**Background**

A brand sells classroom building kits online, to schools and parents. It wants a small wooden two-wheeled robot with a motor and a face, which a child of six or older builds and then lets run. Most returns in this range are kits that arrive damaged or don't run once built.

**Goals**

- It stands on its two wheels alone and starts by itself on a level, hard floor, without its body striking the floor. It needs an on/off control, but no steering.
- The child can follow the whole drive and circuit by eye.
- A child builds it with a screwdriver and scissors, without soldering or wet glue, and without measuring or adjusting anything.

**Constraints**

- Volume: 20,000 kits a year.
- Built and at rest: at most 125 mm wide, 100 mm long and 95 mm high.
- Mass: at most 120 g with cells.
- Packing: every loose item lies in a tray 20 mm deep.
- Supply: 3 V from AA cells (IEC LR6, at most 14.5 x 50.5 mm), drawing no more than 0.4 W when running.
- A child's hand pressing down on the middle of the body with 30 N does no lasting damage.
- A knock of 10 N on the face, from the front at eye level, does no damage.
- The drive bears 0.027 N m at the wheels, because schools fit stronger motors.
- Use: indoors, dry, at room temperature. The toy must pass EN 71-1 for its age group.
- The maker is a wooden-toy workshop. Its tools must open and shut without moving slides, and it has labour for no more than two bench operations per kit before packing.

## Design

Positions are in mm from the middle of the axle: x along it, y to the rear, z up. "Near" is +x.

**1. What the floor and the child ask**

At 100 g, rolling and bearing friction take about 0.98 N x (0.02 x 37.5 + 0.3 x 1) = 1.0 N mm at the wheels. That is little. The hard cases are the 30 N hand, the 10 N knock and the 27 N mm drive torque.

**2. Balance by hanging, with one motor**

A balancing controller would need a sensor and a board, and a child can't follow a board by eye. I hang the body under the axle as a pendulum. The motor turns the axle, its reaction lifts the nose, and gravity pushes the toy along.

One motor on each wheel would allow steering, which nobody asks for. Each would take its 0.05 A idle current plus half of the 0.08 A load current: 2 x 0.09 A x 3 V = 0.54 W, over the limit. One motor takes 0.13 A, or 0.39 W.

The body is about 83 g with its centre about 17 mm under the axle, so gravity rights it with up to 0.083 x 9.81 x 17 = 13.8 N mm. The stalled motor gives 9.6 N mm at the axle. With blocked wheels the swing ends where 9.6 θ = 13.8 (1 - cos θ), near 110 degrees. The face reaches the floor only at 170. Above 10.0 N mm the body would go right over, though, and fresh cells at 1.6 V give 10.2 at stall. The motor turns as the body swings, which takes some of that torque, so this is to be tested: if the body goes over, the bob must become heavier or the motor weaker.

**3. The cells are the bob, and they set the wheel size**

Two AA cells weigh 46 g. Four would bring the toy to about 146 g. The two-cell holder goes under the deck, lengthwise: crosswise, only about 50 mm is free between the rear end of the motor's shaft and the far hub. The holder is 33 mm wide and 58 mm long.

Its rear lower edge lies 36.8 mm from the axle, so a 70 mm wheel would let it strike the floor. Wheels of 75 mm leave 0.7 mm.

A holder taped 1 mm further back would graze the floor, and on its near side the end of the motor's turning shaft is only 1.7 mm from a cell. Three plywood stops under the deck therefore set its place. They reach 3 mm below the tape, so the holder meets them before the tape grips. The rear one hangs from a tongue of the deck, beside the leads, and its lowest corner lies 33.5 mm from the axle, well inside the wheels. The other two stand on the near side, one between the motor and the leads and one in front of the motor's shaft. With only the first of these, the holder could skew by 2 degrees, which takes its near rear corner 1 mm back to the floor and opens a gap of only 0.3 mm at the stop. The two touch the holder over a length of 34 mm, so the same skew would open 34 / 27 = 1.3 mm, and pushing the holder against both squares it.

**4. One open gear pair**

Direct drive would run at 5,500 rpm, or 22 m/s at the rim. A 12-tooth pinion and a 64-tooth gear, module 0.5, give 5.33 and 1,030 rpm. An 80-tooth gear would lower the motor by 4 mm and leave under 2 mm of the 5.7 mm floor clearance.

- The axle runs in 2.2 mm holes and the body hangs by their tops. When the toy is lifted by its body, the centres come 0.2 mm closer. I space them at 19.2 mm, so 0.125 mm stays free at the tooth tips.
- The gear's teeth are long, with an addendum of 1.3 modules, which keeps the contact ratio at 1.36.
- At 27 N mm the tooth force is 27 / 16 = 1.7 N, or about 1.7 / (2 x 0.5 x 0.3) = 6 MPa.

**5. An axle that sets its own positions**

Set screws on collars would need adjusting. Here everything butts: wheel on axle end, hub on wheel, drive gear on near hub, and a 7 mm spacer collar at each side. What remains is 0.5 mm of play beside each outer lug. The 6 mm pinion covers the 2 mm gear face throughout.

A plain press fit would have to be forced along each whole bore. Instead the gears slide on plain 2 mm wire, and only the last 2 mm of each bore ends up on a knurl.

Under 30 N the axle sags, so the far lug and the outer hanger carry it. At the outer hanger the moment is 14.4 N x 24.5 mm = 353 N mm, or 450 MPa. The 42CrMo4 wire is ordered hardened and tempered, with a yield of about 900 MPa.

**6. Flat plywood that locks together**

All structure is 2.5 mm basswood plywood: it packs flat and needs no tools to join. Slots are 0.1 mm smaller than what enters them.

- Two hangers carry the axle above the deck and the motor below it. They come up through the deck to their shoulders, and a cross-halved key above it locks them.
- A third lug carries the axle at the far side.
- The hand's load runs from deck to shoulders to axle. If the deck alone spans from far lug to outer hanger, it sees 30 x 31 x 27.5 / 58.5 = 437 N mm on the 27.5 mm of width that the slots of neck and near stops leave between them, or 15 MPa.

**7. A face that takes a knock**

The face is cross-halved into a crescent neck. A plain tab in the deck would lever out, so the neck has a toe under the deck and a heel on top. A 10 N knock at eye height gives 10 x 44.8 / 15.25 = 29 N at the toe. The neck's weakest section, 6.8 mm deep just above the deck, sees about 22 MPa. The 3 mm foam tape leaves 0.5 mm between toe and holder.

**8. Motor, switch and leads**

The size 130 motor has two flats and lies about 17 mm high in the tray with its leads. Two nubs in each hanger hold it. The holder is bought with a knife switch, so the break in the circuit is visible from below. Both leads are tied to the deck's rear edge, and none crosses a turning joint.

**Making**

- Twelve plywood pieces per kit: laser-cut. This needs no tools, and slot widths can be corrected for each batch of sheet.
- Drive gear and hub gears in acetal, pinion in PA6, collars in HDPE: injection moulded. All open along their axis, with gates kept off the faces that set the end play.
- Axle: cut, pointed and knurled in a heading machine, then tumbled and nickel plated.
- Tape pad: die-cut foam.
- Bought: motor, holder with switch and leads, screws, eyes, cable tie, cells.
- Bench work: press on the pinion; solder two leads.

**Assembly**

1. Push the hangers up through the deck, slide in the key, then push the motor through until its terminal block stops.
2. Press in the far lug and the holder's three stops. Tip the neck forward, hook its toe and press down its heel. Add face and eyes.
3. Stick the tape under the deck. Push the holder sideways against the two near stops and back against the rear one, slide it up until it sticks, and tie the leads.
4. Screw a hub gear to each wheel. Press the axle into the near one, then add drive gear and collar.
5. Thread the axle through the lugs, add the far collar and press on the far wheel.
6. Put in the cells from below. They are changed the same way.

**Check against the brief**

- Size: met, at 111 mm over the screw ends, about 90 mm long and 82 mm high.
- Mass: about 100 g, an estimate to be weighed.
- Tray: met, at about 17 mm.
- Supply and control: met, with two AA cells and a knife switch.
- Running power: 0.39 W on paper at 3 V, but fresh cells at 1.6 V give about 3.2 x 0.13 = 0.42 W, over the limit of 0.4: a thriftier motor must be bought, and tested with fresh cells.
- 30 N hand: met for the axle; the plywood and the hubs are to be tested, once the drawings set the deck's outer grain along the axle, its strong way. Above about 7 N the axle bends enough to lift the gear 0.2 mm, and the teeth run on their tips. This stays open, since a child may press on the running toy: the axle must become 3 mm thick, which is five times stiffer.
- 10 N knock: to be tested.
- 0.027 N m: met at the teeth, with 6 MPa against about 40 for damp PA6. The grip of the pinion on its shaft is to be tested, and so is that of the knurls, since the drive gear first passes over the far knurl. A motor this strong can turn the body right over if the wheels are blocked. Whether schools need a heavier bob for it is still to be asked of the buyer.
- Standing on two wheels: met, since the body's centre hangs 17 mm under the axle.
- Start without striking: 0.7 mm on paper at the holder's rear; to be tested. Its front edge, 40.7 mm from the axle, strikes 18 degrees nose down from rest, so the swing back has to be worked out first.
- No measuring: met. The three stops keep the holder square, and off the floor and the motor's shaft. A gap of 1 mm left at the rear stop only lowers the nose by about 2 degrees. The tape is laid by eye, but it lies 2.75 mm from the neck's foot, so 2 mm either way only moves the foam.
- Built by a child: a screwdriver and scissors are enough, but the forces are to be tested with six-year-olds. Pressing in the motor takes about 40 N and each gear about 60 N, both estimates, so a small child may need help; if so, the nubs and knurls must shrink.
- Visible drive and circuit: met, since gears, leads and switch all lie open.
- Tooling and bench work: met, with no slides and two operations.
- Volume: not shown; the laser's hours for 240,000 pieces a year have to be worked out.
- EN 71-1: to be tested. The screws stand 3 mm out of the wheels, so their ends are blunt. The open gears can nip with 9.6 / 16 = 0.6 N; if that fails, they need a guard.
- Known limits: protection of a blocked motor is missed. There is no fuse, and a stalled motor takes 0.48 A and gets hot. Before release the motor must be bought with a resettable fuse inside its cap, which carries 0.13 A and is tripped by the heat of a blocked motor before that can burn a finger. Its rating has to be found by test, since its resistance takes some torque, and a school's stronger motor needs a fuse of its own. The model doesn't yet have this fuse. The unloaded wheels correspond to 4 m/s, so the toy needs open floor. What a wall would do to the face must be worked out before release.

design.py (build123d, millimetres) builds the pieces and their assembly, and ends with product, the parts list, where each made piece names the folder of its shop programs. Its other words: bodies: what moves as one, the first standing still; joins: how the copies of a body hold; joints: a tree, each at 0 in the pose drawn; holds_by: the pair that keeps a setting, or hand, or load; flexible: thin and springy; stops: copies that meet at the end of a range; couples: gears, screws, belts and cables; rolls: how it runs on the floor; rocks: how it rocks; cables: drawn only; order: each copy with the way it comes from, and how far; show: about six seconds of the product at work; along: threaded on before the wire is fixed; bends: pressed aside as the other moves; in_place: wound, tied or threaded where it sits; yearly: how many are made in a year; spec: the ratings, loads, sizes and flows of such a product; turn: leaves its place by turning; drives: what moves each axis; tolerances: datums, sizes and fits that matter, by piece. Part 1 of 2:

FILE: design.py
"""Two-wheeled plywood robot: a motor-driven pendulum that hangs from the axle of two wheels.

The body's sizes are measured from the middle of the axle: x along it, y to the rear, z up.
"""
import math

from build123d import *


# Plywood and fits
PLY = 2.5  # three-ply basswood, ordered sanded to this thickness
GRIP = 0.1  # slots are this much smaller than what is pushed into them; trial cuts hold their width within 0.05
SLOT = PLY - GRIP
LEAD_IN = 0.5  # on tabs and at the mouths of slits
BORE_LEAD_IN = 0.3
DRAFT = 1  # degrees
PITCH = 7  # degrees that the body hangs nose down

# Axle and collars. Each hub stops with its wheel on the axle's end; the drive gear butts on the near hub, the near collar on the drive gear and the far collar on the far hub.
AXLE_D = 2
AXLE_L = 100
AXLE_CHAMFER = 0.3
AXLE_HOLE = 2.2
AXLE_HOLE_Z = (AXLE_D - AXLE_HOLE) / 2  # the body hangs by the tops of its holes
AXLE_BORE = 2.02  # in the gears: they slide on the plain wire, and only the knurls' crests bite
AXLE_BORE_BAND = [-0.02, 0.05]  # the core pins are sized at the first shots
KNURL_D = 2.15  # over the crests
KNURL_BAND = [-0.02, 0.02]
KNURL_TEETH = 16
KNURL_BLUNT = 0.01  # by which the crests stop short of a sharp edge
KNURL_L = 2  # in each gear, which is pressed home by hand against the table
END_PLAY = 0.5  # at each collar
COLLAR_D = 5
COLLAR_L = 7  # it fills the gap from the lug to the gear
COLLAR_BORE = 2.2  # a spacer that slides over the knurls

# Wheels
WHEEL_D = 75
RIM_INSIDE_D = 66
DISC_D = 52
SPOKES = 6
SPOKE_W = 6.5
NEAR_WHEEL_TURN = -2  # degrees from level to the spokes that lie in line with the screws
FAR_WHEEL_TURN = 94
SCREW_CIRCLE_D = 11.5
SCREW_PILOT = 1.8

# Hub screws: pan head, self-tapping; their blunt ends stand out of the wheels, so the whole plywood has full thread
SCREW_D = 2.3
SCREW_PITCH = 0.9
SCREW_L = 7
SCREW_END_CHAMFER = 0.4
SCREW_HEAD_D = 4.4
SCREW_HEAD_H = 1.9
SCREW_CROSS = (2.4, 0.6, 1)  # length, width, depth

# Deck
DECK_W = 72
DECK_L = 50
DECK_R = 4
DECK_X = -2
DECK_Y = -2
DECK_TOP = -6.5
DECK_UNDER = DECK_TOP - PLY
DECK_REAR = DECK_Y + DECK_L / 2

# Hangers and their key
HANGER_X = 9.5  # far face of the inner one
HANGER_PITCH = 16
HANGERS_END = HANGER_X + HANGER_PITCH + PLY  # near face of the outer one
HANGER_R = 15.5  # round the motor
HANGER_BOTTOM = -31
HANGER_CORNER_R = 5
MOTOR_CLEAR = 0.3  # in the motor's opening, across and beneath; the can lies against its top
NUB_R = 0.6  # two nubs in each opening hold it there, and a thumb pushes it through with about 40 N
NUB_CRUSH = 0.1
NUB_ANGLE = 35  # degrees under the can's middle
LUG_W = 26
LUG_EAVES = 0.5
LUG_TOP = 4.2
LUG_CORNER_R = 1.5
KEY_OVERHANG = 2.5
KEY_L = 26
KEY_R = 1.5

# Far lug
FAR_LUG_X = -35.5  # far face
FAR_LUG_W = 8
FAR_LUG_FOOT = (13, 2.5)  # width and height under the deck

# Gears: module 0.5, 20 degree involute
MODULE = 0.5
PRESSURE_ANGLE = 20
BACKLASH = 0.1  # off the large gears' teeth
SHIFT = 0.4  # added to the pinion and taken from the drive gear
TIP_CLEARANCE = 0.25  # modules, with the axle at the bottom of its holes
ROOT_R = 0.3 * MODULE
HUB_TEETH = 50
HUB_FACE = 1.5
HUB_L = AXLE_L / 2 + FAR_LUG_X - END_PLAY - COLLAR_L  # its boss reaches the far collar
HUB_HOLES = 4
HUB_HOLE_D = 2.5
BOSS_D = 4.5
BOSS_R = 0.5  # at its root
GATE_WELL = (2, 0.5)  # diameter and depth, in the hub's back: the gate's stub stays under the wheel's seat
GATE_WELL_SLOPE = 20  # degrees
DRIVE_TEETH = 64
DRIVE_FACE = 2
DRIVE_WEB = 1.5
DRIVE_RECESS_D = 27
DRIVE_RECESS_SLOPE = 60  # degrees
DRIVE_ADDENDUM = 1.3  # modules: long teeth keep the contact ratio at 1.36
DRIVE_FROM = HANGERS_END + END_PLAY + COLLAR_L
DRIVE_L = AXLE_L / 2 - HUB_L - DRIVE_FROM  # over both bosses, from the near collar to the near hub
DRIVE_BOSS = (DRIVE_L - DRIVE_FACE) / 2
PINION_TEETH = 12
PINION_L = 6
PINION_END = 1.5  # its closed end, which stops on the motor's shaft
PINION_BORE = 2.04
RIBS = 4  # in that bore: the motor's plain shaft crushes them, and doesn't stretch the hub
RIB_W = 0.35
RIB_CREST_D = 1.8
MESH_PLAY = AXLE_HOLE - AXLE_D  # lifted by its body, the toy has its axle on the holes' bottoms and the teeth still free
RATIO = DRIVE_TEETH / PINION_TEETH
MOTOR_Z = -(MODULE * (DRIVE_TEETH + PINION_TEETH) / 2 + MESH_PLAY)

# Neck: a crescent between two circles
NECK_OUTER = (-14, 23)
NECK_OUTER_R = 32.5
NECK_INNER = (-11.5, 23.5)
NECK_INNER_R = 25.5
NECK_TOP = 28
NECK_HEEL = -9.5
NECK_NOSE_R = 1.5
NECK_HEEL_R = 2.5
NECK_BACK = 6  # width of the prong behind the face, which takes a knock on the eyes
NECK_TAB_Y = -17.5
NECK_TAB_L = 12
NECK_TAB_FRONT = NECK_TAB_Y - NECK_TAB_L / 2
NECK_TAB_REAR_H = 1
NECK_TOE = (2.5, 1, 2.5)  # hooks under the deck: length, height at its tip and at its root
NECK_SWING = 10  # degrees that the neck is tipped forward to put the toe in; the foot is relieved for it

# Face
FACE_Y = -42  # front
FACE_BOTTOM = 16
HALVING_Z = 22  # where the slits of face and neck meet
STEM_W = 8
LOBE_R = 11.25
EYE_PITCH = 23.5
EYE_Z = 38.3
CHEEK_R = 12
BROW_ANGLE = 40
BROW_R = 2

# Wiggle eyes
EYE_D = 22
EYE_BACK = 0.5
DOME_D = 20
DOME_H = 4
DOME_SHOULDER = 1.2
DOME_WALL = 0.25
PUPIL_D = 13
PUPIL_T = 0.3

# Motor, size 130 with two flats
MOTOR_D = 20.1
MOTOR_FLATS = 15.1
MOTOR_L = 25
CAP_L = 4.7
CAN_L = MOTOR_L - CAP_L
CAN_WALL = 0.5
CAN_EDGE_R = 0.8
FRONT_BOSS = (6.15, 1.7)  # diameter, height
REAR_BOSS = (10, 2.3)
REAR_BOSS_FLAT = 3.55
CAP_WALL = 1.2
TERMINAL_BLOCK = (8.5, 1.4)  # width, height over the flat
SHAFT_D = 2
SHAFT_OUT = 10
SHAFT_L = 38
BUSH = (4.5, 1.7)  # sintered bearing: diameter, length
BUSH_PLAY = 0.04
MAGNET_INSIDE_D = 13.8
MAGNET_W = 12
MAGNET_L = 13
CORE_D = 13
CORE_L = 8
CORE_Z = -10  # middle of core and magnets
CORE_HUB_D = 4.4
POLES = 3
POLE_W = 1.6
POLE_SHOE = 0.9
POLE_GAP = 2
COIL = (2.3, 4.8, 1.6)  # from radius, to radius, build
COMMUTATOR = (3.6, 7)  # diameter, length
COMMUTATOR_GAP = 0.3
COMMUTATOR_TURN = 30  # degrees from a pole to a gap
BRUSH_T = 0.2
BRUSH_W = 2
BRUSH_OVERRUN = 1.5  # past the commutator's middle
MOTOR_TAG = 2.5  # beyond the terminal block
MOTOR_X = HANGER_X + CAN_L  # front face: the terminal block stops on the inner hanger
MOTOR_RPM = 5500  # unloaded at 3 V
MOTOR_RATED = 0.00053  # N m
MOTOR_STALL = 0.0021  # N m
MOTOR_OHMS = 6
MESH_EFFICIENCY = 0.9

# Cells, IEC LR6 (AA)
CELL_D = 14.3
CELL_L = 50.3
CELL_PIP = (5.1, 1.2)
CELL_EDGE = 0.45
CELL_OHMS = 0.15

# Foam tape under the deck
PAD = (18, 36, 3)  # narrow enough to be laid by eye beside the neck's foot
PAD_R = 2

# Battery holder, open side down; its sizes are measured from the middle of its taped face
HOLDER_W = 33
HOLDER_L = 58
HOLDER_H = 15
HOLDER_REAR_H = 13  # the rear end lies inside the wheels' circle, so the body swings nose up clear of the floor
HOLDER_REAR_CHAMFER = 0.6
HOLDER_X = -15
HOLDER_FRONT = -30.5
HOLDER_Y = HOLDER_FRONT + HOLDER_L / 2
HOLDER_Z = DECK_UNDER - PAD[2]
HOLDER_FLOOR = 1
HOLDER_WALL = 1.2
HOLDER_CORNER_R = 3
HOLDER_EDGE_R = 0.8
END_WALL = 1.5
SIDE_H = 7.3
FINGER_H = 5.3
CLIP_FROM = 9  # from each end
CLIP_L = 12
CLIP_ANGLE = 26  # degrees that a clip reaches round past the middle of its cell
CLIP_TIP_ANGLE = 34
DIVIDER = (1.4, 11)  # thickness, height
CELL_PITCH = 16
CELL_DROP = 8.2
RECESS = (8.2, 0.7)  # round each eyelet, which lies below the wall's face: a straight pin can't bridge two
FRONT_GROOVE = (1.1, 9)
EYELET_D = 3
EYELET_BORE = 2.2
EYELET_HEAD = (4.8, 0.3)
PETALS = 6
PETAL_D = 2
PETAL_CIRCLE_D = 4.4
PETAL_T = 0.6
TAG_T = 0.3  # the tags lie inside the rear wall, with the divider between them
TAG = (6, 2.5, 6.8)  # eye diameter, tail width, tail length
LEAD_HOLE = (1.4, 5.5)  # in the rear wall: diameter, height over the eyelet
SPRING_WIRE = 0.5
SPRING_D = (7.5, 4)  # on the wall, on the cell
SPRING_TURNS = 3  # free ones
SPRING_FREE = 8
CONTACT_D = 5

# Knife switch: it pivots on one front eyelet and closes into a fork on the other
BLADE_T = 0.5
BLADE_EYE_D = 8
BLADE_OUTLINE = [(0, 3), (-12, -3), (-23, -3), (-24.5, -1), (-28, -1), (-28, -4.5), (-24, -4.5), (-21, -6.8), (-12, -6.8), (0, -3)]
BLADE_BEVEL = (0.5, 0.2)  # width and depth, on both sides of the edge that enters the fork
BLADE_HORN = (3.5, 2)  # offset and width of the horn that stops it open
BLADE_PLAY = 0.1  # beside the fork's collar, and in the side wall
SWITCH_THROW = 12  # degrees
FORK_T = 0.3
FORK_W = 3
FORK_X = -5  # from the far eyelet
FORK_L = 6  # from the line where it grips to its fold
FORK_FOLD_R = 0.75
FORK_MOUTH = (1.2, 0.7)  # length and flare
FORK_PINCH = 0.2  # its gap is this much less than the blade
WASHER_D = (3.1, 7)
WASHER_T = 0.15
WASHER_FREE = 0.55
WASHER_FITTED = FORK_T
HANDLE_AT = (-28, -2.7)
HANDLE_D = 6.2
HANDLE_T = 2.5
HANDLE_GRIP = 0.08

# From the holder's ends to the seats of its springs and plus contacts
FRONT_END = END_WALL + WASHER_FITTED + BLADE_T
REAR_END = END_WALL + TAG_T
SPRING_FITTED = HOLDER_L - FRONT_END - REAR_END - SPRING_WIRE - EYELET_HEAD[1] - CELL_L

# The holder's stops: it slides up along them before the tape grips
STOP_FOOT = (9, 6)  # width and height under the deck
STOP_TAB = 6
REAR_STOP = (-30, HOLDER_FRONT + HOLDER_L + PLY / 2)  # middle of its plywood, beside the leads
NEAR_STOPS = [(HOLDER_X + (HOLDER_W + PLY) / 2, y) for y in (15.5, -10)]  # behind and in front of the motor's shaft: together they square the holder
STOP_TONGUE = (16, 20)  # carries the rear stop; half of its length stands out of the deck

# Cable tie: through a slot, round the deck's rear edge and the four strands of the leads
TIE_AT = (9, 19.5)
TIE_SLOT = (3.5, 2)
TIE_W = 2.5
TIE_T = 1
TIE_HEAD = (4.7, 5, 3.6)

# Leads: points and headings from the holder to the tie, round the loop of slack, and from the tie to the motor
LEAD_D = 1.2  # 28 AWG, stranded
RED_COURSE = (
    [((-3.5, 31.5, -13), (2, 0, 1))],
    [((15.5, 25.3, -3), (1, 0, 3)), ((16.5, 26, 4.5), (1, 0, 9)), ((22, 26, 9.5), (1, 0, 0)), ((27, 26, 4), (0, 0, -1)), ((19, 25.3, -6), (-3, 0, -2))],
    [((3, 24.8, -13.5), (0, 0, -1)), ((6, 21, -23), (1, -3, -4)), ((7, 12, -28), (0, -1, 0))],
)
BLACK_COURSE = (
    [((-19.5, 31.5, -13), (2, 0, 1)), ((-6, 26, -8), (6, -2, 1))],
    [((17, 23.6, -2.5), (2, 0, 3)), ((22, 24, 8.5), (1, 0, 2)), ((27, 24, 11.5), (1, 0, 0)), ((32, 24, 6), (0, 0, -1)), ((21, 23.6, -6), (-2, 0, -1))],
    [((3, 23, -13.5), (0, -1, -4)), ((3, 18, -24), (0, -3, -4)), ((2, 9, -29), (0, -1, 0)), ((2, -0.5, -29), (0, -1, 0))],
)

UP = (Align.CENTER, Align.CENTER, Align.MIN)
DOWN = (Align.CENTER, Align.CENTER, Align.MAX)
ABOVE = (Align.CENTER, Align.MIN)
BELOW = (Align.CENTER, Align.MAX)


def polar(radius, degrees):
    return radius * math.cos(math.radians(degrees)), radius * math.sin(math.radians(degrees))


def corners(sketch, *points):
    """The sketch's corner nearest to each point."""
    return [sketch.vertices().sort_by_distance((*point, 0))[0] for point in points]


def slit(depth):
    """Half of a cross-halving: it runs from its mouth at the origin along +x, and has a lead-in."""
    half = [(-LEAD_IN, SLOT / 2 + LEAD_IN), (0, SLOT / 2 + LEAD_IN), (LEAD_IN, SLOT / 2), (depth, SLOT / 2)]
    with BuildSketch() as outline:
        Polygon(*[(x, -y) for x, y in half], *reversed(half), align=None)
    return outline.sketch


def motor_section(inset=0):
    """Section of the size 130 can."""
    with BuildSketch() as outline:
        Circle(MOTOR_D / 2 - inset)
        Rectangle(2 * MOTOR_D, MOTOR_FLATS - 2 * inset, mode=Mode.INTERSECT)
    return outline.sketch


def gear_outline(teeth, shift=0, addendum=1, mate_addendum=1, backlash=BACKLASH):
    """Involute teeth; the first one points along +x."""
    alpha, pitch_r = math.radians(PRESSURE_ANGLE), MODULE * teeth / 2
    base_r, tip_r, root_r = pitch_r * math.cos(alpha), pitch_r + MODULE * (addendum + shift), pitch_r - MODULE * (mate_addendum + TIP_CLEARANCE - shift)
    thickness = MODULE * (math.pi / 2 + 2 * shift * math.tan(alpha)) - backlash

    def half_angle(radius):
        angle = math.acos(min(base_r / radius, 1))
        return math.degrees(thickness / (2 * pitch_r) + math.tan(alpha) - alpha - math.tan(angle) + angle)

    foot_r, step = max(base_r, root_r), 360 / teeth
    flank = [foot_r, foot_r + 0.4 * (tip_r - foot_r), tip_r]
    with BuildSketch() as outline:
        with BuildLine():
            for middle in (k * step for k in range(teeth)):
                for side in (-1, 1):
                    ThreePointArc(*[polar(r, middle + side * half_angle(r)) for r in flank])
                    if foot_r > root_r:
                        Line(*[polar(r, middle + side * half_angle(foot_r)) for r in (root_r, foot_r)])
                CenterArc((0, 0), tip_r, middle - half_angle(tip_r), 2 * half_angle(tip_r))
                CenterArc((0, 0), root_r, middle + half_angle(foot_r), step - 2 * half_angle(foot_r))
        make_face()
        fillet([v for v in outline.vertices() if math.isclose(math.hypot(v.X, v.Y), root_r, abs_tol=1e-4)], ROOT_R)
    return outline.sketch


def boss_root(gear):
    return gear.edges().filter_by(GeomType.CIRCLE).filter_by(lambda edge: math.isclose(edge.radius, BOSS_D / 2, abs_tol=1e-4))


def shaft_bore(diameter, length):
    """The bore of a plastic piece that is pushed on a shaft, with a lead-in at both ends."""
    r = diameter / 2
    with BuildPart() as bore:
        with BuildSketch(Plane.XZ):
            Polygon((0, 0), (r + BORE_LEAD_IN, 0), (r, BORE_LEAD_IN), (r, length - BORE_LEAD_IN), (r + BORE_LEAD_IN, length), (0, length), align=None)
        revolve(axis=Axis.Z)
    return bore.part


# ---- Laser-cut plywood


def make_wheel():
    with BuildPart() as wheel:
        with BuildSketch():
            Circle(WHEEL_D / 2)
        extrude(amount=PLY)
        with BuildSketch():  # slots between the spokes
            Circle(RIM_INSIDE_D / 2)
            Circle(DISC_D / 2, mode=Mode.SUBTRACT)
            with PolarLocations(WHEEL_D / 4, SPOKES):
                Rectangle(WHEEL_D / 2, SPOKE_W, mode=Mode.SUBTRACT)
        extrude(amount=PLY, mode=Mode.SUBTRACT)
        with PolarLocations(SCREW_CIRCLE_D / 2, 2):
            Hole(SCREW_PILOT / 2)
    return wheel.part


def make_deck():
    with BuildPart() as deck:
        with BuildSketch():
            with Locations((DECK_X, DECK_Y)):
                RectangleRounded(DECK_W, DECK_L, DECK_R)
            with Locations((REAR_STOP[0], DECK_REAR)):
                RectangleRounded(*STOP_TONGUE, DECK_R)
            with Locations((HANGER_X + (HANGER_PITCH + PLY) / 2, 0)), GridLocations(HANGER_PITCH, 0, 2, 1):
                Rectangle(SLOT, LUG_W - GRIP, mode=Mode.SUBTRACT)
            with Locations((FAR_LUG_X + PLY / 2, 0)):
                Rectangle(SLOT, FAR_LUG_W - GRIP, mode=Mode.SUBTRACT)
            with Locations((DECK_X, NECK_TAB_Y)):
                Rectangle(SLOT, NECK_TAB_L - GRIP, mode=Mode.SUBTRACT)
            with Locations(TIE_AT):
                SlotOverall(*TIE_SLOT, mode=Mode.SUBTRACT)
            with Locations(*NEAR_STOPS):
                Rectangle(SLOT, STOP_TAB - GRIP, mode=Mode.SUBTRACT)
            with Locations(REAR_STOP):
                Rectangle(STOP_TAB - GRIP, SLOT, mode=Mode.SUBTRACT)
        extrude(amount=PLY)
    return deck.part


def make_hanger():
    """Carries the axle above the deck and the motor below it; the deck lies on its shoulders."""
    eaves = [(-LUG_W / 2, LUG_EAVES), (0, LUG_TOP), (LUG_W / 2, LUG_EAVES)]
    with BuildSketch() as opening:  # for the size 130 can
        Circle((MOTOR_D + MOTOR_CLEAR) / 2)
        with Locations((0, MOTOR_FLATS / 2)):
            Rectangle(2 * MOTOR_D, MOTOR_FLATS + MOTOR_CLEAR, align=BELOW, mode=Mode.INTERSECT)
        with Locations(*[polar(MOTOR_D / 2 - NUB_CRUSH + NUB_R, angle) for angle in (-NUB_ANGLE, 180 + NUB_ANGLE)]):
            Circle(NUB_R, mode=Mode.SUBTRACT)
    with BuildPart() as hanger:
        with BuildSketch() as outline:
            with Locations((0, MOTOR_Z)):
                Circle(HANGER_R)
                Rectangle(2 * HANGER_R, HANGER_R, align=ABOVE)
            with Locations((0, HANGER_BOTTOM)):
                Rectangle(3 * HANGER_R, DECK_UNDER - HANGER_BOTTOM, align=ABOVE, mode=Mode.INTERSECT)
            fillet(outline.vertices().group_by(Axis.Y)[0], HANGER_CORNER_R)
            Polygon((LUG_W / 2, DECK_UNDER), *reversed(eaves), (-LUG_W / 2, DECK_UNDER), align=None)
            fillet(corners(outline, *eaves), LUG_CORNER_R)
            with Locations((-LUG_W / 2, DECK_TOP + PLY / 2)):  # for the key
                add(slit(LUG_W / 2), mode=Mode.SUBTRACT)
            with Locations((0, MOTOR_Z)):
                add(opening.sketch, mode=Mode.SUBTRACT)
            with Locations((0, AXLE_HOLE_Z)):
                Circle(AXLE_HOLE / 2, mode=Mode.SUBTRACT)
        extrude(amount=PLY)
    return hanger.part


def make_key():
    """Slides into both hangers from the front, and locks them in the deck."""
    with BuildPart() as key:
        with BuildSketch():
            RectangleRounded(HANGER_PITCH + PLY + 2 * KEY_OVERHANG, KEY_L, KEY_R)
            with Locations((0, KEY_L / 2)), GridLocations(HANGER_PITCH, 0, 2, 1):
                add(slit(KEY_L / 2), rotation=-90, mode=Mode.SUBTRACT)
        extrude(amount=PLY)
    return key.part


def make_far_lug():
    """Third bearing of the axle; the deck lies on its foot."""
    with BuildPart() as lug:
        with BuildSketch() as outline:
            with Locations((0, DECK_UNDER)):
                Rectangle(*FAR_LUG_FOOT, align=BELOW)
            fillet(outline.vertices().group_by(Axis.Y)[0], LUG_CORNER_R)
            Rectangle(FAR_LUG_W, -DECK_UNDER, align=BELOW)
            Circle(FAR_LUG_W / 2)
            with Locations((0, AXLE_HOLE_Z)):
                Circle(AXLE_HOLE / 2, mode=Mode.SUBTRACT)
        extrude(amount=PLY)
    return lug.part


def make_holder_stop():
    """Three of these set the holder's place; the deck lies on their feet."""
    with BuildPart() as stop:
        with BuildSketch() as outline:
            with Locations((0, DECK_UNDER)):
                Rectangle(*STOP_FOOT, align=BELOW)
            fillet(outline.vertices().group_by(Axis.Y)[0], LUG_CORNER_R)
            with Locations((0, DECK_UNDER)):
                Rectangle(STOP_TAB, PLY, align=ABOVE)
            fillet(outline.vertices().group_by(Axis.Y)[-1], LEAD_IN)
        extrude(amount=PLY)
    return stop.part


def make_neck():
    """Goes into the deck toe first; a knock on the face presses its heel on the deck and its toe under it."""
    toe_l, tip_h, root_h = NECK_TOE
    tab = [(0, 0), (0, -PLY), (-toe_l, -PLY), (-toe_l, -PLY - tip_h), (0, -PLY - root_h), (toe_l, -PLY - root_h), (NECK_TAB_L, -NECK_TAB_REAR_H), (NECK_TAB_L, 0)]
    with BuildPart() as neck:
        with BuildSketch() as outline:
            with Locations(NECK_OUTER):
                Circle(NECK_OUTER_R)
            with Locations(NECK_INNER):
                Circle(NECK_INNER_R, mode=Mode.SUBTRACT)
            with Locations((NECK_HEEL, DECK_TOP)):
                Rectangle(2 * NECK_OUTER_R, NECK_TOP - DECK_TOP, align=(Align.MAX, Align.MIN), mode=Mode.INTERSECT)
            with Locations((FACE_Y + PLY, HALVING_Z)):
                Polygon((0, -2 * NECK_BACK), (NECK_BACK, 0), (NECK_BACK, NECK_TOP - HALVING_Z), (0, NECK_TOP - HALVING_Z), align=None)
            fillet(outline.vertices().group_by(Axis.Y)[-1], NECK_NOSE_R)
            fillet(outline.vertices().group_by(Axis.X)[-1].sort_by(Axis.Y)[-1], NECK_HEEL_R)
            with Locations((NECK_TAB_FRONT, DECK_TOP)):
                Rectangle(NECK_TAB_L, PLY, rotation=-NECK_SWING, align=Align.MAX, mode=Mode.SUBTRACT)
                Polygon(*tab, align=None)
            fillet(corners(outline, (NECK_TAB_FRONT - toe_l, DECK_UNDER)), LEAD_IN)
            with Locations((FACE_Y + PLY / 2, NECK_TOP)):  # for the face
                add(slit(NECK_TOP - HALVING_Z), rotation=-90, mode=Mode.SUBTRACT)
        extrude(amount=PLY)
    return neck.part


def make_face_plate():
    """Two lobes on a waisted stem."""
    lobe = Vector(EYE_PITCH / 2, EYE_Z)
    cheek_x = STEM_W / 2 + CHEEK_R
    cheek = Vector(cheek_x, EYE_Z - math.sqrt((LOBE_R + CHEEK_R) ** 2 - (cheek_x - lobe.X) ** 2))
    jaw = lobe + (cheek - lobe).normalized() * LOBE_R
    chin = Vector(cheek.X - math.sqrt(CHEEK_R**2 - (FACE_BOTTOM - cheek.Y) ** 2), FACE_BOTTOM)
    brow = lobe + Vector(polar(LOBE_R, 90 + BROW_ANGLE))
    valley = (0, brow.Y - brow.X * math.tan(math.radians(BROW_ANGLE)))
    with BuildPart() as face:
        with BuildSketch() as outline:
            with BuildLine():
                Line((0, FACE_BOTTOM), chin)
                RadiusArc(chin, jaw, CHEEK_R)
                ThreePointArc(jaw, lobe + Vector(LOBE_R, 0), brow)
                Line(brow, valley)
                mirror(about=Plane.YZ)
            make_face()
            fillet(corners(outline, valley), BROW_R)
            with Locations((0, FACE_BOTTOM)):  # for the neck
                add(slit(HALVING_Z - FACE_BOTTOM), rotation=90, mode=Mode.SUBTRACT)
        extrude(amount=PLY)
    return face.part


# ---- Axle, mouldings and tape


KNURLS = [(AXLE_L / 2 - HUB_L - KNURL_L, 2 * KNURL_L), (HUB_L - KNURL_L - AXLE_L / 2, KNURL_L)]  # start and length


def make_axle():
    """One straight knurl lies where the near hub meets the drive gear, the other in the far hub."""
    radii = (KNURL_D / 2 + KNURL_BLUNT, AXLE_D - KNURL_D / 2 - KNURL_BLUNT)
    with BuildPart() as axle:
        Cylinder(AXLE_D / 2, AXLE_L)
        chamfer(axle.edges().filter_by(GeomType.CIRCLE), AXLE_CHAMFER)
        for start, length in KNURLS:
            with Locations((0, 0, start)):
                Cylinder(KNURL_D / 2, length, align=UP, mode=Mode.SUBTRACT)
            with BuildSketch(Plane.XY.offset(start)):
                Polygon(*[polar(radii[k % 2], k * 180 / KNURL_TEETH) for k in range(2 * KNURL_TEETH)], align=None)
                Circle(KNURL_D / 2, mode=Mode.INTERSECT)
            extrude(amount=length)
    return axle.part


HUB_GATE = polar(BOSS_D / 2 + BOSS_R, 180 / HUB_HOLES)  # beside the boss, between two screw holes


def make_hub_gear():
    """A gear that meshes with nothing: it joins a wheel to the axle."""
    with BuildPart() as gear:
        extrude(gear_outline(HUB_TEETH), HUB_FACE, dir=(0, 0, 1))
        with BuildSketch(Plane.XY.offset(HUB_FACE)):
            Circle(BOSS_D / 2)
        extrude(amount=HUB_L - HUB_FACE, taper=DRAFT)
        fillet(boss_root(gear), BOSS_R)
        with PolarLocations(SCREW_CIRCLE_D / 2, HUB_HOLES):
            Hole(HUB_HOLE_D / 2)
        add(shaft_bore(AXLE_BORE, HUB_L), mode=Mode.SUBTRACT)
        with BuildSketch():
            with Locations(HUB_GATE):
                Circle(GATE_WELL[0] / 2)
        extrude(amount=GATE_WELL[1], taper=GATE_WELL_SLOPE, mode=Mode.SUBTRACT)
    return gear.part


def make_drive_gear():
    with BuildPart() as gear:
        extrude(gear_outline(DRIVE_TEETH, -SHIFT, DRIVE_ADDENDUM), DRIVE_FACE, dir=(0, 0, 1))
        with BuildSketch(Plane.XY.offset(DRIVE_FACE)):
            Circle(DRIVE_RECESS_D / 2)
        extrude(amount=DRIVE_WEB - DRIVE_FACE, taper=DRIVE_RECESS_SLOPE, mode=Mode.SUBTRACT)
        with BuildSketch(Plane.XY.offset(DRIVE_WEB)):
            Circle(BOSS_D / 2)
        extrude(amount=DRIVE_FACE + DRIVE_BOSS - DRIVE_WEB, taper=DRAFT)
        with BuildSketch(Plane.YX):
            Circle(BOSS_D / 2)
        extrude(amount=DRIVE_BOSS, taper=DRAFT)
        fillet(boss_root(gear), BOSS_R)
        with Locations((0, 0, -DRIVE_BOSS)):
            add(shaft_bore(AXLE_BORE, DRIVE_L), mode=Mode.SUBTRACT)
    return gear.part


def make_pinion():
    with BuildPart() as pinion:
        extrude(gear_outline(PINION_TEETH, SHIFT, mate_addendum=DRIVE_ADDENDUM, backlash=0), PINION_L, dir=(0, 0, 1))
        with BuildSketch(Plane.XY.offset(PINION_END)):
            Circle(PINION_BORE / 2)
            with PolarLocations(PINION_BORE / 2, RIBS):
                Rectangle(PINION_BORE / 2, RIB_W, mode=Mode.SUBTRACT)
        extrude(amount=PINION_L, mode=Mode.SUBTRACT)
        with Locations((0, 0, PINION_L)):
            CounterSinkHole(RIB_CREST_D / 2, RIB_CREST_D / 2 + BORE_LEAD_IN, PINION_L - PINION_END, 90)
    return pinion.part


def make_collar():
    with BuildPart() as collar:
        with BuildSketch():
            Circle(COLLAR_D / 2)
        extrude(amount=COLLAR_L, taper=DRAFT)
        fillet(collar.faces().sort_by(Axis.Z)[-1].edges(), BORE_LEAD_IN)
        add(shaft_bore(COLLAR_BORE, COLLAR_L), mode=Mode.SUBTRACT)
    return collar.part


def make_tape_pad():
    with BuildPart() as pad:
        with BuildSketch():
            RectangleRounded(PAD[0], PAD[1], PAD_R)
        extrude(amount=PAD[2])
    return pad.part


# ---- Bought: screws, cells, tie, eyes


def make_hub_screw():
    with BuildPart() as screw:
        Cylinder(SCREW_HEAD_D / 2, SCREW_HEAD_H, align=UP)
        fillet(screw.faces().sort_by(Axis.Z)[-1].edges(), SCREW_HEAD_H / 2)
        with Locations((0, 0, SCREW_HEAD_H)), PolarLocations(0, 2, angular_range=180):
            Box(*SCREW_CROSS, align=DOWN, mode=Mode.SUBTRACT)
        Cylinder(SCREW_D / 2, SCREW_L, align=DOWN)
        chamfer(screw.faces().sort_by(Axis.Z)[0].edges(), SCREW_END_CHAMFER)
    return screw.part


def make_cell():
    with BuildPart() as cell:
        Cylinder(CELL_D / 2, CELL_L - CELL_PIP[1], align=UP)
        chamfer(cell.edges().filter_by(GeomType.CIRCLE), CELL_EDGE)
        Cylinder(CELL_PIP[0] / 2, CELL_L, align=UP)
    return cell.part


def make_cable_tie():
    """Drawn tight, its tail cut off flush; z runs along the axle, and the origin lies in its slot, at the deck's underside."""
    front, rear = -TIE_SLOT[1] / 2, DECK_REAR - TIE_AT[1] + 2 * LEAD_D + TIE_T
    with BuildPart() as tie:
        with BuildSketch():
            with Locations(((front + rear) / 2, PLY / 2)):
                RectangleRounded(rear - front, PLY + 2 * TIE_T, TIE_T)
                Rectangle(rear - front - 2 * TIE_T, PLY, mode=Mode.SUBTRACT)
        extrude(amount=TIE_W / 2, both=True)
        with BuildSketch():
            RectangleRounded(TIE_HEAD[1], TIE_HEAD[2], TIE_T / 2, align=BELOW)
        extrude(amount=TIE_HEAD[0] / 2, both=True)
    return tie.part


def make_eye_back():
    with BuildPart() as back:
        Cylinder(EYE_D / 2, EYE_BACK, align=UP)
    return back.part


def make_eye_dome():
    r = DOME_D / 2
    with BuildPart() as dome:
        with BuildSketch(Plane.XZ):
            with BuildLine():
                Polyline((r - DOME_WALL, DOME_SHOULDER), (r - DOME_WALL, 0), (EYE_D / 2, 0), (EYE_D / 2, DOME_WALL), (r, DOME_WALL), (r, DOME_SHOULDER))
                for inset in (0, DOME_WALL):
                    EllipticalCenterArc((0, DOME_SHOULDER), r - inset, DOME_H - DOME_SHOULDER - inset, start_angle=0, arc_size=90)
                Line((0, DOME_H), (0, DOME_H - DOME_WALL))
            make_face()
        revolve(axis=Axis.Z)
    return dome.part


def make_eye_pupil():
    with BuildPart() as pupil:
        Cylinder(PUPIL_D / 2, PUPIL_T, align=UP)
    return pupil.part


# ---- Bought: the motor. Its front face is z = 0, its shaft points to +z, its terminals to -y.

BRUSH_Z = -MOTOR_L + CAP_L / 2
TAG_Y = -MOTOR_FLATS / 2 - TERMINAL_BLOCK[1] / 2
TAG_END = TERMINAL_BLOCK[0] / 2 + MOTOR_TAG


def make_motor_can():
    with BuildPart() as can:
        extrude(motor_section(), -CAN_L)
        fillet(can.faces().sort_by(Axis.Z)[-1].edges(), CAN_EDGE_R)
        with BuildSketch(Plane.XY.offset(-CAN_WALL)):
            add(motor_section(CAN_WALL))
        extrude(amount=-CAN_L, mode=Mode.SUBTRACT)
        Cylinder(FRONT_BOSS[0] / 2, FRONT_BOSS[1], align=UP)
        Hole(BUSH[0] / 2)
    return can.part


def make_motor_brush():
    """A leaf that lies on the commutator and ends outside in a solder tag."""
    with BuildPart() as brush:
        with BuildSketch():
            with Locations((COMMUTATOR[0] / 2, TAG_Y - BRUSH_T / 2)):
                Rectangle(BRUSH_T, BRUSH_OVERRUN - TAG_Y, align=Align.MIN)
                Rectangle(TAG_END - COMMUTATOR[0] / 2, BRUSH_T, align=Align.MIN)
        extrude(amount=BRUSH_W / 2, both=True)
    return brush.part


def make_motor_cap():
    brush = make_motor_brush()
    with BuildPart() as cap:
        with BuildSketch(Plane.XY.offset(-CAN_L)):
            add(motor_section())
            with Locations((0, -MOTOR_FLATS / 2)):
                Rectangle(*TERMINAL_BLOCK, align=BELOW)
        extrude(amount=-CAP_L)
        with BuildSketch(Plane.XY.offset(-CAN_L)):
            add(motor_section(CAP_WALL))
        extrude(amount=CAP_WALL - CAP_L, mode=Mode.SUBTRACT)
        with BuildSketch(Plane.XY.offset(-MOTOR_L)):
            Circle(REAR_BOSS[0] / 2)
            with Locations((0, REAR_BOSS_FLAT)):
                Rectangle(REAR_BOSS[0], REAR_BOSS[0], align=ABOVE, mode=Mode.SUBTRACT)
        extrude(amount=-REAR_BOSS[1])
        with Locations((0, 0, -MOTOR_L)):
            Hole(BUSH[0] / 2)
        with Locations(*[Location((0, 0, BRUSH_Z), (0, turn, 0)) for turn in (0, 180)]):
            add(brush, mode=Mode.SUBTRACT)
    return cap.part


def make_motor_bush():
    with BuildPart() as bush:
        Cylinder(BUSH[0] / 2, BUSH[1], align=UP)
        Hole((SHAFT_D + BUSH_PLAY) / 2)
    return bush.part


def make_motor_magnet():
    with BuildPart() as magnet:
        with BuildSketch():
            Circle(MOTOR_D / 2 - CAN_WALL)
            Circle(MAGNET_INSIDE_D / 2, mode=Mode.SUBTRACT)
            Rectangle(MOTOR_D, MAGNET_W, align=(Align.MIN, Align.CENTER), mode=Mode.INTERSECT)
        extrude(amount=MAGNET_L / 2, both=True)
    return magnet.part


def make_motor_rotor():
    """The shaft with its three-pole core."""
    with BuildPart() as rotor:
        with Locations((0, 0, SHAFT_OUT)):
            Cylinder(SHAFT_D / 2, SHAFT_L, align=DOWN)
        chamfer(rotor.edges().filter_by(GeomType.CIRCLE), AXLE_CHAMFER)
        with BuildSketch(Plane.XY.offset(CORE_Z)):
            Circle(CORE_D / 2)
            Circle(CORE_D / 2 - POLE_SHOE, mode=Mode.SUBTRACT)
            with PolarLocations(CORE_D / 2, POLES, 180 / POLES):
                Rectangle(CORE_D / 2, POLE_GAP, mode=Mode.SUBTRACT)
            with PolarLocations(0, POLES):
                Rectangle((CORE_D - POLE_SHOE) / 2, POLE_W, align=(Align.MIN, Align.CENTER))
            Circle(CORE_HUB_D / 2)
        extrude(amount=CORE_L / 2, both=True)
    return rotor.part


def make_motor_coil():
    inner, outer, build = COIL
    with BuildPart() as coil:
        with BuildSketch(Plane.YZ.offset(inner)):
            RectangleRounded(POLE_W + 2 * build, CORE_L + 2 * build, build)
            Rectangle(POLE_W, CORE_L, mode=Mode.SUBTRACT)
        extrude(amount=outer - inner)
    return coil.part


def make_motor_commutator():
    with BuildPart() as commutator:
        with BuildSketch():
            Circle(COMMUTATOR[0] / 2)
            with PolarLocations(COMMUTATOR[0] / 2, POLES, COMMUTATOR_TURN):
                Rectangle(2 * COMMUTATOR_GAP, COMMUTATOR_GAP, mode=Mode.SUBTRACT)
            Circle(SHAFT_D / 2, mode=Mode.SUBTRACT)
        extrude(amount=COMMUTATOR[1])
    return commutator.part


# ---- Bought: the battery holder with its contacts and knife switch


def make_holder_tray():
    front, rear = Plane.XZ.offset(HOLDER_L / 2), Plane.XZ.offset(-HOLDER_L / 2)
    inside_w, inside_l = HOLDER_W - 2 * HOLDER_WALL, HOLDER_L - 2 * END_WALL
    blade_room = FRONT_END + BLADE_PLAY - END_WALL
    eyelets = [(side * CELL_PITCH / 2, -CELL_DROP) for side in (-1, 1)]
    clip_in, clip_out = (inside_w - CELL_PITCH) / 2, (HOLDER_W - CELL_PITCH) / 2
    with BuildSketch() as clips:  # they curl round the cells, and their tips lead the cells in
        with Locations(eyelets[1]):
            Circle(clip_out)
            Circle(clip_in, mode=Mode.SUBTRACT)
            Polygon((0, 0), polar(clip_in, -CLIP_ANGLE), polar(clip_out, -CLIP_TIP_ANGLE), polar(2 * clip_out, -CLIP_TIP_ANGLE), (2 * clip_out, 0), align=None, mode=Mode.INTERSECT)
        with Locations((HOLDER_W / 2, -FINGER_H)):
            Rectangle(HOLDER_WALL, CELL_DROP - FINGER_H, align=Align.MAX)
        mirror(about=Plane.YZ)
    with BuildPart() as tray:
        with BuildSketch(front) as section:
            Rectangle(HOLDER_W, HOLDER_H, align=BELOW)
            fillet(section.vertices().group_by(Axis.Y)[0], HOLDER_CORNER_R)
        extrude(amount=-HOLDER_L)
        fillet(tray.faces().sort_by(Axis.Z)[-1].edges(), HOLDER_EDGE_R)
        with Locations((0, 0, -HOLDER_FLOOR)):  # room for two IEC LR6 cells
            Box(inside_w, inside_l, HOLDER_H, align=DOWN, mode=Mode.SUBTRACT)
        with Locations((0, 0, -SIDE_H)):
            Box(2 * HOLDER_W, inside_l, HOLDER_H, align=DOWN, mode=Mode.SUBTRACT)
        with Locations((0, 0, -FINGER_H)):
            Box(2 * HOLDER_W, HOLDER_L - 2 * (CLIP_FROM + CLIP_L), HOLDER_H, align=DOWN, mode=Mode.SUBTRACT)
        with BuildSketch(front.offset(-CLIP_FROM), front.offset(CLIP_FROM + CLIP_L - HOLDER_L)):
            add(clips.sketch)
        extrude(amount=CLIP_L, dir=(0, 1, 0))
        with Locations((0, blade_room / 2, -HOLDER_FLOOR)):
            Box(DIVIDER[0], inside_l - blade_room, DIVIDER[1], align=DOWN)
        with Locations((-HOLDER_W / 2, (blade_room - inside_l) / 2, -HOLDER_FLOOR)):  # the blade's way through the far wall
            Box(2 * HOLDER_WALL, blade_room, HOLDER_H, align=DOWN, mode=Mode.SUBTRACT)
        with BuildSketch(rear):  # the rear wall is the lower one
            with Locations((0, -SIDE_H)):
                Rectangle(HOLDER_W, HOLDER_H, align=BELOW)
            RectangleRounded(HOLDER_W, HOLDER_REAR_H, HOLDER_CORNER_R, align=BELOW, mode=Mode.SUBTRACT)
            with Locations(*[(x, z + LEAD_HOLE[1]) for x, z in eyelets]):
                Circle(LEAD_HOLE[0] / 2)
        extrude(amount=END_WALL, mode=Mode.SUBTRACT)
        with Locations(Location((0, HOLDER_L / 2, -HOLDER_REAR_H), (45, 0, 0))):
            Box(HOLDER_W, *[HOLDER_REAR_CHAMFER * math.sqrt(2)] * 2, mode=Mode.SUBTRACT)
        with BuildSketch(front, rear.offset(RECESS[1])):
            with Locations(*eyelets):
                Circle(RECESS[0] / 2)
            with Locations((0, -CELL_DROP)):
                SlotOverall(FRONT_GROOVE[1], FRONT_GROOVE[0], rotation=90)
        extrude(amount=-RECESS[1], mode=Mode.SUBTRACT)
        with BuildSketch(front):
            with Locations(*eyelets):
                Circle(EYELET_D / 2)
        extrude(amount=-HOLDER_L, mode=Mode.SUBTRACT)
    return tray.part


def split_eyelet(end):
    """Rivets a spring or a contact to an end wall; its outer end is split and rolled over."""
    grip = end - RECESS[1]
    with BuildPart() as eyelet:
        with BuildSketch(Plane.XY.offset(grip)):
            with PolarLocations(PETAL_CIRCLE_D / 2, PETALS):
                Circle(PETAL_D / 2)
        extrude(amount=PETAL_T)
        fillet(eyelet.edges().group_by(Axis.Z)[-1], PETAL_T * 2 / 3)
        Cylinder(EYELET_D / 2, grip + PETAL_T / 4, align=UP)
        Cylinder(EYELET_D / 2, SPRING_WIRE, align=DOWN)
        with Locations((0, 0, -SPRING_WIRE)):
            Cylinder(EYELET_HEAD[0] / 2, EYELET_HEAD[1], align=DOWN)
        Hole(EYELET_BORE / 2)
    return eyelet.part


def make_eyelet():
    return split_eyelet(FRONT_END)


def make_short_eyelet():
    return split_eyelet(REAR_END)


def make_plus_contact():
    with BuildPart() as contact:
        Cylinder(CONTACT_D / 2, SPRING_WIRE, align=DOWN)
        Hole(EYELET_D / 2)
    return contact.part


def make_solder_tag():
    with BuildPart() as tag:
        with BuildSketch():
            Circle(TAG[0] / 2)
            Rectangle(TAG[2], TAG[1], align=(Align.MIN, Align.CENTER))
            Circle(EYELET_D / 2, mode=Mode.SUBTRACT)
        extrude(amount=TAG_T)
    return tag.part


def make_cell_spring():
    """An eye under the eyelet's head, a cone, and a flat end on the cell; drawn pressed from SPRING_FREE to SPRING_FITTED."""
    eye_d, low, high = EYELET_D + SPRING_WIRE, SPRING_WIRE / 2, SPRING_FITTED - SPRING_WIRE / 2
    stages = [(0.75, eye_d, eye_d, low, low), (0.5, eye_d, SPRING_D[0], low, low), (SPRING_TURNS, *SPRING_D, low, high), (0.5, SPRING_D[1], SPRING_D[1], high, high)]
    points = []
    for turns, d0, d1, z0, z1 in stages:
        steps = round(12 * turns)
        for k in range(steps):
            points.append((*polar((d0 + (d1 - d0) * k / steps) / 2, 30 * len(points)), z0 + (z1 - z0) * k / steps))
    with BuildPart() as spring:
        with BuildLine():
            path = Spline(*points)
        with BuildSketch(Plane(path @ 0, z_dir=path % 0)):
            Circle(SPRING_WIRE / 2)
        sweep(path=path)
    return spring.part


def make_switch_blade():
    """Closed, the end of its notch stops on the fork's collar."""
    horn = Vector(BLADE_HORN[0], CELL_DROP - HOLDER_FLOOR - BLADE_HORN[1] / 2)
    (edge_from, edge_y), (edge_to, _) = BLADE_OUTLINE[1:3]
    notch = SWITCH_THROW - math.degrees(BLADE_PLAY / CELL_PITCH)
    with BuildPart() as blade:
        with BuildSketch():
            Polygon(*BLADE_OUTLINE, align=None)
            Circle(BLADE_EYE_D / 2)
            SlotCenterPoint(horn / 2, horn, BLADE_HORN[1])
            SlotArc(CenterArc((0, 0), CELL_PITCH, 180, notch, mode=Mode.PRIVATE), EYELET_D + 2 * (FORK_T + BLADE_PLAY), mode=Mode.SUBTRACT)
            Circle(WASHER_D[0] / 2, mode=Mode.SUBTRACT)
        extrude(amount=BLADE_T / 2, both=True)
        with BuildSketch(Plane.YZ.offset(edge_from)):
            Polygon((edge_y - BLADE_BEVEL[0], BLADE_T / 2), (edge_y, BLADE_T / 2 - BLADE_BEVEL[1]), (edge_y, BLADE_T / 2), align=None)
            mirror(about=Plane.XZ)
        extrude(amount=edge_from - edge_to, dir=(-1, 0, 0), mode=Mode.SUBTRACT)
    return blade.part


def make_switch_fork():
    """A folded spring strip, riveted under the front plus contact; the blade spreads its jaws by FORK_PINCH."""
    back, grip = BLADE_T + FORK_T / 2, FORK_PINCH - FORK_T / 2
    fold, (mouth_l, flare) = back - 2 * FORK_FOLD_R, FORK_MOUTH
    with BuildPart() as fork:
        with BuildSketch(Plane.YZ.offset(FORK_X)):
            with BuildLine():
                Line((-mouth_l, back), (FORK_L, back))
                ThreePointArc((FORK_L, back), (FORK_L + FORK_FOLD_R, back - FORK_FOLD_R), (FORK_L, fold))
                Polyline((FORK_L, fold), (0, grip), (-mouth_l, grip - flare))
                offset(amount=FORK_T / 2)
            make_face()
        extrude(amount=FORK_W / 2, both=True)
        with BuildSketch(Plane.XY.offset(BLADE_T)):
            Circle(CONTACT_D / 2)
            Rectangle(-FORK_X, CONTACT_D / 2, align=(Align.MAX, Align.MIN))
        extrude(amount=FORK_T)
        Cylinder(EYELET_D / 2 + FORK_T, BLADE_T, align=UP)
        Hole(EYELET_D / 2)
    return fork.part


def make_switch_washer():
    """A bowed spring washer that presses the blade on the cell spring's eye; drawn pressed from WASHER_FREE to WASHER_FITTED."""
    r, bow = WASHER_D[1] / 2, WASHER_FITTED - WASHER_T
    with BuildPart() as washer:
        with BuildSketch(Plane.XZ):
            with BuildLine():
                for z in (0, WASHER_T):
                    ThreePointArc((-r, z + bow), (0, z), (r, z + bow))
                for x in (-r, r):
                    Line((x, bow), (x, WASHER_FITTED))
            make_face()
        extrude(amount=WASHER_D[1], both=True)
        Cylinder(r, WASHER_FREE * 2, mode=Mode.INTERSECT)
        Hole(WASHER_D[0] / 2)
    return washer.part


def make_switch_handle():
    """Pushed on to the end of the blade."""
    with BuildPart() as handle:
        with Locations(HANDLE_AT):
            Cylinder(HANDLE_D / 2, HANDLE_T)
        fillet(handle.edges().filter_by(GeomType.CIRCLE), HANDLE_T / 4)
        with BuildSketch():
            Polygon(*BLADE_OUTLINE, align=None)
        extrude(amount=(BLADE_T - HANDLE_GRIP) / 2, both=True, mode=Mode.SUBTRACT)
    return handle.part

# ---- Places

AXLE_AT = Pos(0, 0, WHEEL_D / 2)
BODY = AXLE_AT * Rot(PITCH, 0, 0)
TO_NEAR = Plane.YZ.location  # a piece's z toward the near wheel, its x to the rear
TO_FAR = TO_NEAR * Rot(180, 0, 0)
TO_FRONT = Plane.XZ.location  # a piece's z to the front, its x along the axle
TO_REAR = TO_FRONT * Rot(180, 0, 0)
WHEELS = [AXLE_AT * Rot(NEAR_WHEEL_TURN, 0, 0) * Pos(AXLE_L / 2, 0, 0) * TO_NEAR, AXLE_AT * Rot(FAR_WHEEL_TURN, 0, 0) * Pos(-AXLE_L / 2, 0, 0) * TO_FAR]
HUBS = [wheel * Rot(180, 0, 0) for wheel in WHEELS]
MOTOR = BODY * Pos(MOTOR_X, 0, MOTOR_Z) * TO_NEAR
EYES = [BODY * Pos(DECK_X + side * EYE_PITCH / 2, FACE_Y, EYE_Z) * TO_FRONT for side in (1, -1)]
PUPIL_DROP = (DOME_D - PUPIL_D) / 2 - DOME_WALL
HOLDER = BODY * Pos(HOLDER_X, HOLDER_Y, HOLDER_Z)
HOLDER_STOPS = [BODY * Pos(REAR_STOP[0], REAR_STOP[1] + PLY / 2, 0) * TO_FRONT, *[BODY * Pos(x - PLY / 2, y, 0) * TO_NEAR for x, y in NEAR_STOPS]]
FRONT_CONTACTS = [HOLDER * Pos(side * CELL_PITCH / 2, FRONT_END - HOLDER_L / 2, -CELL_DROP) * TO_FRONT for side in (1, -1)]
REAR_CONTACTS = [HOLDER * Pos(side * CELL_PITCH / 2, HOLDER_L / 2 - REAR_END, -CELL_DROP) * TO_REAR for side in (1, -1)]
SPRINGS = [contact * Rot(180, 0, 0) for contact in (FRONT_CONTACTS[0], REAR_CONTACTS[1])]
TAGS = [contact * Rot(0, 0, -90) for contact in REAR_CONTACTS]
SWITCH = FRONT_CONTACTS[0] * Pos(0, 0, BLADE_T / 2)

if __name__ == "__main__":
    wheel, hanger, holder_stop, hub_gear, collar, screw = make_wheel(), make_hanger(), make_holder_stop(), make_hub_gear(), make_collar(), make_hub_screw()
    eye_back, eye_dome, eye_pupil = make_eye_back(), make_eye_dome(), make_eye_pupil()
    bush, magnet, brush, coil = make_motor_bush(), make_motor_magnet(), make_motor_brush(), make_motor_coil()
    eyelet, short_eyelet = make_eyelet(), make_short_eyelet()
    plus, tag, spring, cell = make_plus_contact(), make_solder_tag(), make_cell_spring(), make_cell()
    assembly = Compound(children=[
        BODY * Pos(0, 0, DECK_UNDER) * make_deck(),  # Deck-1
        *[BODY * Pos(HANGER_X + k * HANGER_PITCH, 0, 0) * TO_NEAR * hanger for k in range(2)],  # Hanger
        BODY * Pos(HANGER_X + (HANGER_PITCH + PLY) / 2, 0, DECK_TOP) * make_key(),  # Key-1
        BODY * Pos(FAR_LUG_X, 0, 0) * TO_NEAR * make_far_lug(),  # Far lug-1
        *[place * holder_stop for place in HOLDER_STOPS],  # Holder stop
        BODY * Pos(DECK_X - PLY / 2, 0, 0) * TO_NEAR * make_neck(),  # Neck-1
        BODY * Pos(DECK_X, FACE_Y + PLY, 0) * TO_FRONT * make_face_plate(),  # Face plate-1
        *[eye * eye_back for eye in EYES],  # Eye back
        *[eye * Pos(0, 0, EYE_BACK) * eye_dome for eye in EYES],  # Eye dome
        *[eye * Pos(0, -PUPIL_DROP, EYE_BACK) * eye_pupil for eye in EYES],  # Eye pupil
        AXLE_AT * TO_NEAR * make_axle(),  # Axle-1
        BODY * Pos(HANGERS_END + END_PLAY, 0, 0) * TO_NEAR * collar,  # Collar-1
        BODY * Pos(FAR_LUG_X - END_PLAY, 0, 0) * TO_FAR * collar,  # Collar-2
        BODY * Pos(DRIVE_FROM + DRIVE_BOSS + DRIVE_FACE, 0, 0) * TO_FAR * Rot(0, 0, 180 / DRIVE_TEETH) * make_drive_gear(),  # Drive gear-1
        *[hub * hub_gear for hub in HUBS],  # Hub gear
        *[place * wheel for place in WHEELS],  # Wheel
        *[hub * Pos(side * SCREW_CIRCLE_D / 2, 0, HUB_FACE) * screw for hub in HUBS for side in (1, -1)],  # Hub screw
        MOTOR * make_motor_can(),  # Motor can-1
        MOTOR * make_motor_cap(),  # Motor cap-1
        *[MOTOR * Pos(0, 0, z) * bush for z in (FRONT_BOSS[1] - BUSH[1], -MOTOR_L - REAR_BOSS[1])],  # Motor bush
        *[MOTOR * Pos(0, 0, CORE_Z) * Rot(0, 0, turn) * magnet for turn in (0, 180)],  # Motor magnet
        *[MOTOR * Pos(0, 0, BRUSH_Z) * Rot(0, turn, 0) * brush for turn in (0, 180)],  # Motor brush
        MOTOR * make_motor_rotor(),  # Motor rotor-1
        *[MOTOR * Pos(0, 0, CORE_Z) * Rot(0, 0, k * 360 / POLES) * coil for k in range(POLES)],  # Motor coil
        MOTOR * Pos(0, 0, CAP_WALL - MOTOR_L) * make_motor_commutator(),  # Motor commutator-1
        BODY * Pos(MOTOR_X + SHAFT_OUT + PINION_END, 0, MOTOR_Z) * TO_FAR * make_pinion(),  # Pinion-1
        HOLDER * make_tape_pad(),  # Tape pad-1
        HOLDER * make_holder_tray(),  # Holder tray-1
        *[contact * eyelet for contact in FRONT_CONTACTS],  # Eyelet
        *[contact * short_eyelet for contact in REAR_CONTACTS],  # Short eyelet
        *[place * tag for place in TAGS],  # Solder tag
        *[contact * plus for contact in (REAR_CONTACTS[0], FRONT_CONTACTS[1])],  # Plus contact
        *[seat * spring for seat in SPRINGS],  # Cell spring
        SWITCH * make_switch_blade(),  # Switch blade-1
        SWITCH * make_switch_handle(),  # Switch handle-1
        FRONT_CONTACTS[0] * Pos(0, 0, BLADE_T) * make_switch_washer(),  # Switch washer-1
        FRONT_CONTACTS[1] * make_switch_fork(),  # Switch fork-1
        BODY * Pos(*TIE_AT, DECK_UNDER) * TO_NEAR * make_cable_tie(),  # Cable tie-1
        *[seat * Pos(0, 0, SPRING_FITTED) * cell for seat in SPRINGS],  # Cell
    ])


def point(place, *at):
    return [round(v, 3) for v in (place * Pos(*at)).position]


def way(place, *along):
    return [round(v, 5) for v in ((place * Pos(*along)).position - place.position).normalized()]


def copies(piece, count):
    return [f"{piece}-{k + 1}" for k in range(count)]


def lead(tag, course, row, end):
    """A lead's stations, each a point of the body and the heading there; it leaves the holder through its rear wall, and goes out and back through its row in the tie."""
    to_tie, loop, to_motor = course
    wall = [((tag[0], tag[1] + depth, tag[2]), (0, 1, 0)) for depth in (0, END_WALL)]
    y, z = DECK_REAR + (row + 0.5) * LEAD_D, DECK_UNDER + PLY / 2
    out, back = ([((TIE_AT[0] + way_x * side * TIE_W / 2, y, z + way_x * LEAD_D / 2), (way_x, 0, 0)) for side in (-1, 1)] for way_x in (1, -1))
    return [["body", point(BODY, *at), way(BODY, *heading)] for at, heading in (*wall, *to_tie, *out, *loop, *back, *to_motor, end)]


def wheel_steps(k, inside):
    """A hub gear is screwed to its wheel from the inside."""
    return [
        {"put": [f"Wheel-{k}"]},
        {"put": [f"Hub gear-{k}"], "from": inside, "travel": 10},
        {"put": [f"Hub screw-{2 * k - 1}", f"Hub screw-{2 * k}"], "from": inside, "travel": 15},
    ]


def plywood(folder):
    return {"folder": folder, "material": "plywood", "finish": "plywood"}  # basswood plywood, lighter and softer than birch


def acetal(folder):
    return {"folder": folder, "material": "acetal (POM)", "finish": "white plastic"}


def part_of(unit, material, finish, grams, **more):
    return {"bought": unit, "material": material, "finish": finish, "grams": grams, **more}


MOTOR_UNIT = f"small brushed DC motor 130, 3 V, {MOTOR_RPM} rpm, 0.13 A, 0.5 A stalled"
HOLDER_UNIT = "battery holder 2 x AA with knife switch and leads, 3 V, 1 A"
EYE_UNIT = f"wiggle eye {EYE_D} mm, self-adhesive"
ROTOR = ["Motor rotor-1", *copies("Motor coil", POLES), "Motor commutator-1"]
STATOR = ["Motor can-1", "Motor cap-1", *copies("Motor bush", 2), *copies("Motor magnet", 2), *copies("Motor brush", 2)]
KNIFE = ["Switch blade-1", "Switch handle-1"]
TRAY = ["Holder tray-1", *[copy for piece in ("Eyelet", "Short eyelet", "Plus contact", "Solder tag", "Cell spring") for copy in copies(piece, 2)], "Switch washer-1", "Switch fork-1"]
NEAR, FAR = [1, 0, 0], [-1, 0, 0]
TOP, UNDER, FRONT, REAR = way(BODY, 0, 0, 1), way(BODY, 0, 0, -1), way(BODY, 0, -1, 0), way(BODY, 0, 1, 0)
PLUS_TAG, MINUS_TAG = [(HOLDER_X + side * CELL_PITCH / 2, HOLDER_FRONT + HOLDER_L - END_WALL, HOLDER_Z - CELL_DROP + LEAD_HOLE[1]) for side in (1, -1)]
MOTOR_TAGS = [(MOTOR_X + BRUSH_Z, side * (TAG_END - 1), MOTOR_Z + TAG_Y - (LEAD_D + BRUSH_T) / 2) for side in (1, -1)]
STALL_SHARE = MOTOR_OHMS / (MOTOR_OHMS + 2 * CELL_OHMS)  # of the 3 V that reaches the stalled motor
NECK_PIVOT = BODY * Pos(DECK_X, NECK_TAB_FRONT, DECK_TOP)
NECK_PATH = [[round(distance * v, 3) for v in along] for distance, along in ((NECK_TOE[0], way(BODY, 0, *polar(1, NECK_SWING))), (20, TOP))]

product = {
    "name": "Two-wheeled plywood robot",
    "yearly": 20000,
